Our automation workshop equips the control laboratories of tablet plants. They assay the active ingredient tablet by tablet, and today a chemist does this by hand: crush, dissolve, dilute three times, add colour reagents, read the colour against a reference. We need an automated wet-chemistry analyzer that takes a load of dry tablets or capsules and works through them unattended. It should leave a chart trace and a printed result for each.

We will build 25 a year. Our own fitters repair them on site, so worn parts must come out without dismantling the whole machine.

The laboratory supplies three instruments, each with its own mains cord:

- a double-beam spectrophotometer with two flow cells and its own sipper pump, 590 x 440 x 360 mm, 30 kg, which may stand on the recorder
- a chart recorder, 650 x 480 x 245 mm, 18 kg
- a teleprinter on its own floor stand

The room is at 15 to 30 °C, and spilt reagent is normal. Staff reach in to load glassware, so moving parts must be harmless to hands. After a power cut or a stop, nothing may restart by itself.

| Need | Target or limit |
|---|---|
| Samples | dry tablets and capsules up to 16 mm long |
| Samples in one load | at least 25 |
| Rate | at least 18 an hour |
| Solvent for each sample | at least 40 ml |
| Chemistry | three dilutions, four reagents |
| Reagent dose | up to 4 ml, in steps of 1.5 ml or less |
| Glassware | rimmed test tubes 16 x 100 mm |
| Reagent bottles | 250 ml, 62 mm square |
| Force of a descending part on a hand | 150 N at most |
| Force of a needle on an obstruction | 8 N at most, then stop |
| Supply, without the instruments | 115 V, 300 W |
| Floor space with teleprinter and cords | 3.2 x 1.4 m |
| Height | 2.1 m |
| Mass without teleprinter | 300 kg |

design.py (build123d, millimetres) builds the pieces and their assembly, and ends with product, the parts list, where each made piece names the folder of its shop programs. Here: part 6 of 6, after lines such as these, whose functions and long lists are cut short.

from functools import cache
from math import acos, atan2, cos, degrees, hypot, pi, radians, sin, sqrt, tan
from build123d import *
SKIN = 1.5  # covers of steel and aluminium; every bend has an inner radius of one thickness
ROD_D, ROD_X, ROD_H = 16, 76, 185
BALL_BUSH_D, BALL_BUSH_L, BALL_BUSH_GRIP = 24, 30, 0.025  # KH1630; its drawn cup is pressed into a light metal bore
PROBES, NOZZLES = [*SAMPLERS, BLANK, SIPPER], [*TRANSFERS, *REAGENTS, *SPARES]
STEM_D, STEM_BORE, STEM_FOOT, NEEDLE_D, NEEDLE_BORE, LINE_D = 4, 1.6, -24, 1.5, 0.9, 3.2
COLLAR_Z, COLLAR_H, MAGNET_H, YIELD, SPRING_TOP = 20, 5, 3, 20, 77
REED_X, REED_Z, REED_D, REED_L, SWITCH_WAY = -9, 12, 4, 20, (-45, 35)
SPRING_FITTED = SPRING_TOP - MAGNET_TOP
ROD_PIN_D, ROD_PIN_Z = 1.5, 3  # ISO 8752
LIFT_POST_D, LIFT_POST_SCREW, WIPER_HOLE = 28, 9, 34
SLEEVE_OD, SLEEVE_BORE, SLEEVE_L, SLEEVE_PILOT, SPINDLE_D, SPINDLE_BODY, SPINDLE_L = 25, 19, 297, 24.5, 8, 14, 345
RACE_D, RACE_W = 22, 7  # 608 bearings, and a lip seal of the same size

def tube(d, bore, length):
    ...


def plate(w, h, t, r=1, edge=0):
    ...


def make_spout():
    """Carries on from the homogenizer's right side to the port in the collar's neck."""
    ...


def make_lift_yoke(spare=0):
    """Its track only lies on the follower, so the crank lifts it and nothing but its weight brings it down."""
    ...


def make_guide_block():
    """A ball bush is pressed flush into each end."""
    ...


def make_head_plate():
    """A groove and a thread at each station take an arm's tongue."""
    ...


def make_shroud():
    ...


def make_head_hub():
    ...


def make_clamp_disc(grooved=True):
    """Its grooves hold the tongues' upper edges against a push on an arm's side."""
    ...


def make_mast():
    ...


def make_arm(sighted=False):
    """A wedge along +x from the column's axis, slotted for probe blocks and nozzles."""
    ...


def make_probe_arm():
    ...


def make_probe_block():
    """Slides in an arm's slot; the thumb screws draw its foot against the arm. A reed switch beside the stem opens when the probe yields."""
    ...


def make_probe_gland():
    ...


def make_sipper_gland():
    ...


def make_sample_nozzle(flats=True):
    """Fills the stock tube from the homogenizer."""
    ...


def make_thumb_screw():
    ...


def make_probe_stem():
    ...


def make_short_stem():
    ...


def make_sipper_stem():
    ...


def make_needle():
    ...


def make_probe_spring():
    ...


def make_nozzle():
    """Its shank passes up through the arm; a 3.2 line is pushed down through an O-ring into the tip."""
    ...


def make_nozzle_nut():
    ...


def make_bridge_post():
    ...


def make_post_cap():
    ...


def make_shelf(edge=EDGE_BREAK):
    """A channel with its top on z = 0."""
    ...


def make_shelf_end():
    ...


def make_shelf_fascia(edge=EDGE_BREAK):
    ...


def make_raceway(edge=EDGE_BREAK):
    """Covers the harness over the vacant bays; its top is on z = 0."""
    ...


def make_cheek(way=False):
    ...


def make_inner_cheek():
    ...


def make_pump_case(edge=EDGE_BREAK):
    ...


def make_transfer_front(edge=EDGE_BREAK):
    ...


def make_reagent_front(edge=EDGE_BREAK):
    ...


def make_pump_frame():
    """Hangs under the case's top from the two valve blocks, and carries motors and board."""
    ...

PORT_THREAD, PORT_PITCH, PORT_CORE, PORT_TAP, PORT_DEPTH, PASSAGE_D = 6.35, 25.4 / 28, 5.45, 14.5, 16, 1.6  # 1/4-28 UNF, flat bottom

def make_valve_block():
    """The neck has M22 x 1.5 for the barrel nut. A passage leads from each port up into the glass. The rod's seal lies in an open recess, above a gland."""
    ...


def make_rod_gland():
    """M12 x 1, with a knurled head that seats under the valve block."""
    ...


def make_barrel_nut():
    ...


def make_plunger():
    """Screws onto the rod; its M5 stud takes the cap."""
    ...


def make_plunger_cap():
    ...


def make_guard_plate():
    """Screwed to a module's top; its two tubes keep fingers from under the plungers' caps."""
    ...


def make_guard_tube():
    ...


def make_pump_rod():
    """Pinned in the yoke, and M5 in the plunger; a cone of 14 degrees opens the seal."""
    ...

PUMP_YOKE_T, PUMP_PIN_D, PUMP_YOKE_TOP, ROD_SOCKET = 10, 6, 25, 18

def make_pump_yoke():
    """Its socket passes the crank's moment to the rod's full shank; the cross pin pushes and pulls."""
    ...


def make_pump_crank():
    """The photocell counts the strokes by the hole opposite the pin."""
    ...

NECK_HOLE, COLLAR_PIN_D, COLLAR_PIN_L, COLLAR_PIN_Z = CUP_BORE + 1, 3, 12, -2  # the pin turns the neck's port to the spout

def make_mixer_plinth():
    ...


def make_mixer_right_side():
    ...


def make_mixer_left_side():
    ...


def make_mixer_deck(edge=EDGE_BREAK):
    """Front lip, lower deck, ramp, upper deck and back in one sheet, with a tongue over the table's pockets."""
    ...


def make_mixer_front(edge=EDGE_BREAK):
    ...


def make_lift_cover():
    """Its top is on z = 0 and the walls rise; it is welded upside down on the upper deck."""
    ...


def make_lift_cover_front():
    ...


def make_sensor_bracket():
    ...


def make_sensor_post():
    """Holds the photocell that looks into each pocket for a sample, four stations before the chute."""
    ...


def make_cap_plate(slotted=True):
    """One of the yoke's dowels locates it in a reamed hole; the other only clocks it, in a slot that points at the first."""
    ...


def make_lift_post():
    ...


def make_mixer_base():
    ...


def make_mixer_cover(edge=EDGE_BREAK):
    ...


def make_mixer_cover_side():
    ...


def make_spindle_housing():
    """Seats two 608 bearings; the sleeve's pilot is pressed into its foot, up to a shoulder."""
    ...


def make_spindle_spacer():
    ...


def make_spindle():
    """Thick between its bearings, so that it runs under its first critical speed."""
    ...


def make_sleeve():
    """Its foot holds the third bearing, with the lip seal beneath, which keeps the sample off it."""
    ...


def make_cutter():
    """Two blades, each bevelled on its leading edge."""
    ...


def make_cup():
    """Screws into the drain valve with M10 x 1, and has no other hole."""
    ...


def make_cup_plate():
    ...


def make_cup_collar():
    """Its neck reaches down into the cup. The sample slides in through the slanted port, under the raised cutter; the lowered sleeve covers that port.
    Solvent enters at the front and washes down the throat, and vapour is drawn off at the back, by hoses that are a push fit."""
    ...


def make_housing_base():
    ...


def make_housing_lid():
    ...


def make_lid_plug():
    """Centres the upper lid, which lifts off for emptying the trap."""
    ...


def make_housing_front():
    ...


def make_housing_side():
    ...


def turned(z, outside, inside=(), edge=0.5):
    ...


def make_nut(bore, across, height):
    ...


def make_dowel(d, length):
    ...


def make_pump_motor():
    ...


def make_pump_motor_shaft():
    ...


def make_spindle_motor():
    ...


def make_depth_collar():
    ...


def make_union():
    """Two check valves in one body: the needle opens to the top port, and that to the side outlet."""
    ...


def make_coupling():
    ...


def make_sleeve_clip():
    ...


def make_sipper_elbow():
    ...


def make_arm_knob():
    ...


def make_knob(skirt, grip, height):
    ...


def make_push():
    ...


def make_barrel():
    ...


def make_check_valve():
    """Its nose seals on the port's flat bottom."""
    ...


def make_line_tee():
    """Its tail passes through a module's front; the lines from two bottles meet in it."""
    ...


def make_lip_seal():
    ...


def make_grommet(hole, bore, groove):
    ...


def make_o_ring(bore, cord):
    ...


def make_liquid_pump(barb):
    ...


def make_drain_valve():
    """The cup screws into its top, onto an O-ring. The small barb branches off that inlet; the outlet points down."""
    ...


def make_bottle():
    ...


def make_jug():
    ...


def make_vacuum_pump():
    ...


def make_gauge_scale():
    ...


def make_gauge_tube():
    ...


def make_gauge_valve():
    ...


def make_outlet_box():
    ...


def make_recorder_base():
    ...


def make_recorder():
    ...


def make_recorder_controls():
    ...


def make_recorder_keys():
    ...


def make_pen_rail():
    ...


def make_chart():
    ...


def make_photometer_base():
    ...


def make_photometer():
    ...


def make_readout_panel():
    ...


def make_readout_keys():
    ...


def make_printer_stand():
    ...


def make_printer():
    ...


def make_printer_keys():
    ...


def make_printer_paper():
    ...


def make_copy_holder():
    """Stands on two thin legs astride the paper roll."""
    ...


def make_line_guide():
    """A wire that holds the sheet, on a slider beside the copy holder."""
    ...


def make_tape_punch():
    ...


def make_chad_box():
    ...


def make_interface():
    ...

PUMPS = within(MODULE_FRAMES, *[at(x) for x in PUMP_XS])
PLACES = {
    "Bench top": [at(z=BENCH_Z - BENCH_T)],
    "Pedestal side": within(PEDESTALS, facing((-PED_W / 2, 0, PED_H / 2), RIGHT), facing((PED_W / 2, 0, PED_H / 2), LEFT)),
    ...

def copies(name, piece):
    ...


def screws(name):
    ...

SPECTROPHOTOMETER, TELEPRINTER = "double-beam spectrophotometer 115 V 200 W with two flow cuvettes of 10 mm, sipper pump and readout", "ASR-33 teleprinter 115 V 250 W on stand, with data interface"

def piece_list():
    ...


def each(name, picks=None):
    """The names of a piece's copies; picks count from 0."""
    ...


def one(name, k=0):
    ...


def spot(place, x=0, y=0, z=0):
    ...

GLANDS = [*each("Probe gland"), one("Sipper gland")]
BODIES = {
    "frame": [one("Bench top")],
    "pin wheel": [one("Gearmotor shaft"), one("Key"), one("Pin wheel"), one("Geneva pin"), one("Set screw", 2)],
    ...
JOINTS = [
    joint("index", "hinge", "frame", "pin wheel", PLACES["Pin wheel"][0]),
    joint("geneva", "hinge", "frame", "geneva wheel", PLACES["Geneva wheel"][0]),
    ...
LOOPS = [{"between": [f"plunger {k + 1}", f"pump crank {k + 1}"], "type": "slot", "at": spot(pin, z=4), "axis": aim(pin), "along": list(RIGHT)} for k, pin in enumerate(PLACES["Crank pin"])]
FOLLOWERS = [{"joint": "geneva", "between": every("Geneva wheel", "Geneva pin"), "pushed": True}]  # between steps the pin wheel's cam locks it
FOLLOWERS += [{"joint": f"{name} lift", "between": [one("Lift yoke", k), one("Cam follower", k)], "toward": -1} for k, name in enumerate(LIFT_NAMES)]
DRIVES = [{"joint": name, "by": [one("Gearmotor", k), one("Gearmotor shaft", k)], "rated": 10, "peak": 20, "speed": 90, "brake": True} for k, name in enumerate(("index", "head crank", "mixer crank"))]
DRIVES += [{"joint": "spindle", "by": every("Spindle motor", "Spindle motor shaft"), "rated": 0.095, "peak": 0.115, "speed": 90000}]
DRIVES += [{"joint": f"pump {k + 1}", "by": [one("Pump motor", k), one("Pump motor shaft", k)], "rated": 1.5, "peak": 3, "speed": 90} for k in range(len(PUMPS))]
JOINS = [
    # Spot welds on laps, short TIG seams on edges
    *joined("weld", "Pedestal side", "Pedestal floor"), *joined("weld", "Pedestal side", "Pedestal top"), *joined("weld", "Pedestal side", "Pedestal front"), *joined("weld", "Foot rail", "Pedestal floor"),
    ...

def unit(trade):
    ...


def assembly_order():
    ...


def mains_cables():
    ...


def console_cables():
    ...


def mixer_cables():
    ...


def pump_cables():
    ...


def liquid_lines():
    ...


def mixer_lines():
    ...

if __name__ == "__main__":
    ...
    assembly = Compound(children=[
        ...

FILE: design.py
        *copies("Lift yoke", make_lift_yoke()),  # Lift yoke
        *copies("Guide block", make_guide_block()),  # Guide block
        *copies("Ball bush", turned(0, [(BALL_BUSH_D, BALL_BUSH_L)], [(ROD_D + 0.04, BALL_BUSH_L)])),  # Ball bush
        *screws("Guide block screw"),  # Guide block screw
        *copies("Head plate", make_head_plate()),  # Head plate
        *screws("Head plate screw"),  # Head plate screw
        *copies("Shroud", make_shroud()),  # Shroud
        *screws("Shroud screw"),  # Shroud screw
        *copies("Head hub", make_head_hub()),  # Head hub
        *copies("Clamp disc", make_clamp_disc()),  # Clamp disc
        *copies("Mast", make_mast()),  # Mast
        *copies("Probe arm", make_probe_arm()),  # Probe arm
        *copies("Arm", make_arm()),  # Arm
        *screws("Arm screw"),  # Arm screw
        *copies("Arm knob", make_arm_knob()),  # Arm knob
        *copies("Probe block", make_probe_block()),  # Probe block
        *copies("Thumb screw", make_thumb_screw()),  # Thumb screw
        *copies("Probe gland", make_probe_gland()),  # Probe gland
        *copies("Sipper gland", make_sipper_gland()),  # Sipper gland
        *copies("Sample nozzle", make_sample_nozzle()),  # Sample nozzle
        *copies("Sample line ring", make_o_ring(3, 1.6)),  # Sample line ring
        *copies("Probe stem", make_probe_stem()),  # Probe stem
        *copies("Short stem", make_short_stem()),  # Short stem
        *copies("Sipper stem", make_sipper_stem()),  # Sipper stem
        *copies("Needle", make_needle()),  # Needle
        *copies("Depth collar", make_depth_collar()),  # Depth collar
        *screws("Stem set screw"),  # Stem set screw
        *copies("Probe magnet", tube(8, STEM_D + 0.1, MAGNET_H)),  # Probe magnet
        *copies("Probe switch", make_dowel(REED_D, REED_L)),  # Probe switch
        *copies("Probe spring", make_probe_spring()),  # Probe spring
        *copies("Union", make_union()),  # Union
        *copies("Sipper elbow", make_sipper_elbow()),  # Sipper elbow
        *copies("Tube nut", turned(-6, [(PORT_THREAD, 3), (11, 9)], [(LINE_D, 9)])),  # Tube nut
        *copies("Line sleeve", turned(-8, [(6, 8)], [(STEM_D - 0.3, 0), (LINE_D, 8)], 0)),  # Line sleeve
        *copies("Line plug", turned(-6, [(8.9, 0), (7, 3), (11, 9)], [(LINE_D, 9)])),  # Line plug
        *copies("Line ring", make_o_ring(3, 3)),  # Line ring
        *copies("Nozzle", make_nozzle()),  # Nozzle
        *copies("Nozzle nut", make_nozzle_nut()),  # Nozzle nut
        *copies("Bridge post", make_bridge_post()),  # Bridge post
        *copies("Post cap", make_post_cap()),  # Post cap
        *copies("Post washer", tube(16, 8.4, 1.6)),  # Post washer
        *screws("Post bolt"),  # Post bolt
        *copies("Shelf", make_shelf()),  # Shelf
        *screws("Shelf bolt"),  # Shelf bolt
        *copies("Shelf end", make_shelf_end()),  # Shelf end
        *copies("Shelf fascia", make_shelf_fascia()),  # Shelf fascia
        *copies("Raceway", make_raceway()),  # Raceway
        *screws("Raceway screw"),  # Raceway screw
        *copies("Cheek", make_cheek()),  # Cheek
        *copies("Inner cheek", make_inner_cheek()),  # Inner cheek
        *screws("Cheek screw"),  # Cheek screw
        *screws("Module screw"),  # Module screw
        *copies("Pale bottle", make_bottle()),  # Pale bottle
        *copies("Dark bottle", make_bottle()),  # Dark bottle
        *copies("Pump case", make_pump_case()),  # Pump case
        *copies("Transfer front", make_transfer_front()),  # Transfer front
        *copies("Reagent front", make_reagent_front()),  # Reagent front
        *copies("Pump frame", make_pump_frame()),  # Pump frame
        *screws("Pump top screw"),  # Pump top screw
        *copies("Pump knob", make_knob(24, 19, 19)),  # Pump knob
        *copies("Pump switch", make_push()),  # Pump switch
        *copies("Pump motor", make_pump_motor()),  # Pump motor
        *copies("Pump motor shaft", make_pump_motor_shaft()),  # Pump motor shaft
        *screws("Pump motor screw"),  # Pump motor screw
        *copies("Pump crank", make_pump_crank()),  # Pump crank
        *copies("Crank pin", make_dowel(PUMP_PIN_D, 18)),  # Crank pin
        *screws("Pump set screw"),  # Pump set screw
        *copies("Pump yoke", make_pump_yoke()),  # Pump yoke
        *copies("Pump rod", make_pump_rod()),  # Pump rod
        *copies("Rod pin", turned(0, [(ROD_PIN_D, PUMP_YOKE_T)], [(0.9, PUMP_YOKE_T)])),  # Rod pin
        *copies("Plunger", make_plunger()),  # Plunger
        *copies("Plunger seal", make_o_ring(5.5, 1.5)),  # Plunger seal
        *copies("Plunger cap", make_plunger_cap()),  # Plunger cap
        *copies("Valve block", make_valve_block()),  # Valve block
        *copies("Rod seal", make_o_ring(5, 1.5)),  # Rod seal
        *copies("Rod gland", make_rod_gland()),  # Rod gland
        *copies("Check valve", make_check_valve()),  # Check valve
        *copies("Outlet valve", make_check_valve()),  # Outlet valve
        *copies("Port union", make_check_valve()),  # Port union
        *copies("Line tee", make_line_tee()),  # Line tee
        *copies("Barrel nut", make_barrel_nut()),  # Barrel nut
        *copies("Barrel seal", make_o_ring(12, 2.5)),  # Barrel seal
        *copies("Barrel", make_barrel()),  # Barrel
        *copies("Guard plate", make_guard_plate()),  # Guard plate
        *copies("Guard tube", make_guard_tube()),  # Guard tube
        *screws("Guard screw"),  # Guard screw
        *copies("Mixer plinth", make_mixer_plinth()),  # Mixer plinth
        *copies("Mixer right side", make_mixer_right_side()),  # Mixer right side
        *copies("Mixer left side", make_mixer_left_side()),  # Mixer left side
        *copies("Mixer deck", make_mixer_deck()),  # Mixer deck
        *copies("Mixer front", make_mixer_front()),  # Mixer front
        *copies("Lift cover", make_lift_cover()),  # Lift cover
        *copies("Lift cover front", make_lift_cover_front()),  # Lift cover front
        *screws("Lift cover screw"),  # Lift cover screw
        *copies("Vent union", turned(-8, [(12, 0), (17, 6), (11, 14), (15, 25)], [(6.2, 25)])),  # Vent union
        *copies("Vent nut", make_nut(12, 17, 5)),  # Vent nut
        *copies("Post wiper", make_grommet(WIPER_HOLE, LIFT_POST_D + 0.6, SKIN)),  # Post wiper
        *copies("Sensor bracket", make_sensor_bracket()),  # Sensor bracket
        *copies("Sensor post", make_sensor_post()),  # Sensor post
        *screws("Sensor screw"),  # Sensor screw
        *copies("Spout", make_spout()),  # Spout
        *copies("Cap plate", make_cap_plate()),  # Cap plate
        *screws("Cap plate screw"),  # Cap plate screw
        *copies("Lift post", make_lift_post()),  # Lift post
        *screws("Lift post screw"),  # Lift post screw
        *copies("Mixer base", make_mixer_base()),  # Mixer base
        *copies("Mixer cover", make_mixer_cover()),  # Mixer cover
        *copies("Mixer cover side", make_mixer_cover_side()),  # Mixer cover side
        *screws("Mixer cover screw"),  # Mixer cover screw
        *screws("Cover top screw"),  # Cover top screw
        *copies("Spindle housing", make_spindle_housing()),  # Spindle housing
        *copies("Spindle bearing inner", tube(12.5, SPINDLE_D, RACE_W)),  # Spindle bearing inner
        *copies("Spindle bearing outer", turned(0, [(RACE_D, RACE_W)], [(12.7, RACE_W)], 0.3)),  # Spindle bearing outer
        *copies("Spindle spacer", make_spindle_spacer()),  # Spindle spacer
        *copies("Spindle", make_spindle()),  # Spindle
        *copies("Coupling", make_coupling()),  # Coupling
        *copies("Spindle motor", make_spindle_motor()),  # Spindle motor
        *copies("Spindle motor shaft", turned(-15, [(8, 19.9)])),  # Spindle motor shaft
        *screws("Spindle motor screw"),  # Spindle motor screw
        *copies("Sleeve", make_sleeve()),  # Sleeve
        *copies("Sleeve clip", make_sleeve_clip()),  # Sleeve clip
        *copies("Lip seal", make_lip_seal()),  # Lip seal
        *copies("Cutter", make_cutter()),  # Cutter
        *screws("Cutter screw"),  # Cutter screw
        *copies("Cup plate", make_cup_plate()),  # Cup plate
        *copies("Cup", make_cup()),  # Cup
        *copies("Cup collar", make_cup_collar()),  # Cup collar
        *copies("Cup seal", make_o_ring(52, 2)),  # Cup seal
        *copies("Collar pin", make_dowel(COLLAR_PIN_D, COLLAR_PIN_L)),  # Collar pin
        *copies("Sample pump", make_liquid_pump(2)),  # Sample pump
        *copies("Solvent pump", make_liquid_pump(4)),  # Solvent pump
        *copies("Drain valve", make_drain_valve()),  # Drain valve
        *copies("Housing base", make_housing_base()),  # Housing base
        *screws("Housing screw"),  # Housing screw
        *copies("Housing lid", make_housing_lid()),  # Housing lid
        *copies("Lid plug", make_lid_plug()),  # Lid plug
        *copies("Housing front", make_housing_front()),  # Housing front
        *copies("Housing side", make_housing_side()),  # Housing side
        *copies("Vacuum pump", make_vacuum_pump()),  # Vacuum pump
        *copies("Gauge scale", make_gauge_scale()),  # Gauge scale
        *copies("Gauge tube", make_gauge_tube()),  # Gauge tube
        *copies("Gauge valve", make_gauge_valve()),  # Gauge valve
        *screws("Gauge screw"),  # Gauge screw
        *copies("Solvent jug", make_jug()),  # Solvent jug
        *copies("Outlet box", make_outlet_box()),  # Outlet box
        *copies("Recorder base", make_recorder_base()),  # Recorder base
        *copies("Recorder", make_recorder()),  # Recorder
        *copies("Recorder controls", make_recorder_controls()),  # Recorder controls
        *copies("Recorder keys", make_recorder_keys()),  # Recorder keys
        *copies("Pen rail", make_pen_rail()),  # Pen rail
        *copies("Chart", make_chart()),  # Chart
        *copies("Photometer base", make_photometer_base()),  # Photometer base
        *copies("Photometer", make_photometer()),  # Photometer
        *copies("Readout panel", make_readout_panel()),  # Readout panel
        *copies("Readout keys", make_readout_keys()),  # Readout keys
        *copies("Readout knob", turned(0, [(28, 4), (15, 24)], edge=1)),  # Readout knob
        *copies("Printer stand", make_printer_stand()),  # Printer stand
        *copies("Printer", make_printer()),  # Printer
        *copies("Printer paper", make_printer_paper()),  # Printer paper
        *copies("Copy holder", make_copy_holder()),  # Copy holder
        *copies("Line guide", make_line_guide()),  # Line guide
        *copies("Tape punch", make_tape_punch()),  # Tape punch
        *copies("Chad box", make_chad_box()),  # Chad box
        *copies("Interface", make_interface()),  # Interface
        *copies("Printer keys", make_printer_keys()),  # Printer keys
        *copies("Interface switch", plate(15, 25, 6)),  # Interface switch
        *copies("Interface knob", turned(0, [(32, 4), (22, 18)], edge=1)),  # Interface knob
        *copies("Interface counter", plate(38, 38, 6)),  # Interface counter
    ])

    product = {
        "name": "Beckman AMA-40 automated materials analyzer",
        "yearly": 25,
        "pieces": piece_list(),
        "bodies": BODIES,
        "joins": JOINS,
        "joints": JOINTS,
        "loops": LOOPS,
        "followers": FOLLOWERS,
        "couples": [{"follows": "turntable", "drive": "geneva", "between": ["Table sprocket-1", "Small sprocket-1"], "belt": "Chain-1"}],
        "stops": [{"joint": f"probe {k + 1}", "at": end, "between": [one(part, k), other]} for k in range(len(PROBES))
                  for end, part, other in ((0, "Depth collar", GLANDS[k]), (YIELD, "Probe magnet", one("Probe block", k)))],
        "springs": [{"copy": one("Probe spring", k), "from": [f"probe {k + 1}", spot(seat)], "to": ["head", spot(seat, z=SPRING_FITTED)]} for k, seat in enumerate(PLACES["Probe spring"])],
        "drives": DRIVES,
        "tools": [{"on": "Needle-1", "at": spot(PLACES["Needle"][0]), "payload_kg": 0.01}, {"on": "Cutter-1", "at": spot(PLACES["Cutter"][0]), "payload_kg": 0.1}],
        "carries": [{"on": ["Table plate-1"], "newtons": 40}, {"on": ["Shelf-1"], "newtons": 30}],
        "beside": unit(TELEPRINTER) + each("Outlet box"),
        # Mains, 115 V 3 A: cord, fuse, rocker, supply. The earth core ends on the hood's stud, and is bonded on to the power panel's stud, the plinth's stud and the supply.
        # The three instruments have cords of their own; bridge and homogenizer see 24 V only.
        # 24 V 10 A from the supply, which limits its current: the fan directly, all else through the contactor. The start button pulls that in and its own contact holds it;
        # the latching stop button or a power cut drops it, the brakes close, the drain valve shuts, and nothing moves until start and then run are pressed.
        # Three buses leave the sequencer, with two pins for each pole and an RS-485 pair; their plugs and cables bear the supply's 10 A. The steps run in turn, so 9.5 A at most.
        # A relay board's channel: 3.15 A fuse, reversing relay, MOSFET, shunt, two sensor inputs, a knob and two buttons; the second has a third input. A brake's coil lies across its motor's terminals.
        # Drive bus, relay board 1; head lift motor, and the five probe switches in series, through the centre post.
        # Mixer bus, relay board 2; drain valve; the mixer panel, whose knobs set speed and time; on to the spindle's own driver, 9 A peak, through the lift post.
        # Mixer bus, relay board 3: solvent pump, by counted strokes; sample pump, both ways; the vacuum pump on the fused spare outlet.
        # Pump bus, relay boards 4 to 8 in a chain, 0.7 A a motor. A knob sets 1 to 4; a transfer's diluent makes that up to 8.
        # Sequencer: program panel (run, hold, home, step, prime; number of samples, first station; a lamp for each step, and fault), power panel (cycle time, single or batch).
        #; home turns the table to its mark. Each arm works only on stations that got a sample, and the batch ends when the last is read.
        # A cycle: 1 index, which drops a sample into the cup; 2 lower; 3 mix with 100 strokes, 50 ml, of solvent; 4 fill the stock tube with 10 ml, draw, dose and read;
        # 5 raise, clear the needles with a stroke of air, and flush the transfers with diluent; 6 drain, and twice rinse cup, cutter and sample line, which the pump fills and draws back.
        # A drive stops and backs off when its shunt shows more than 1.5 N m at the index, 8 N m at the head or 4.5 N m at the homogenizer, when it is late, or when a probe has yielded 4 mm.
        "cables": mains_cables() + console_cables() + mixer_cables() + pump_cables() + liquid_lines() + mixer_lines(),
        "order": assembly_order(),
        "show": [
            {"move": {"index": -360}, "seconds": 1.5, "steady": True},
            {"move": {"head crank": 180, "mixer crank": 180}, "seconds": 1},
            {"move": {"spindle": -1440, **{f"pump {k + 1}": 360 for k in range(len(PUMPS))}}, "seconds": 2, "steady": True},
            {"move": {"head crank": 360, "mixer crank": 360}, "seconds": 1},
            {"move": {"index": -720}, "seconds": 1.5, "steady": True},
        ],
        "spec": {"grams": 270000, "volts": 115, "watts": 300,
                 "flows": [{"of": "water", "bar": 1, "in": spot(PLACES["Check valve"][0], z=14), "out": spot(PLACES["Outlet valve"][0], z=14), "open": {"pump 2": 90}, "bore": 1.5}]},
    }
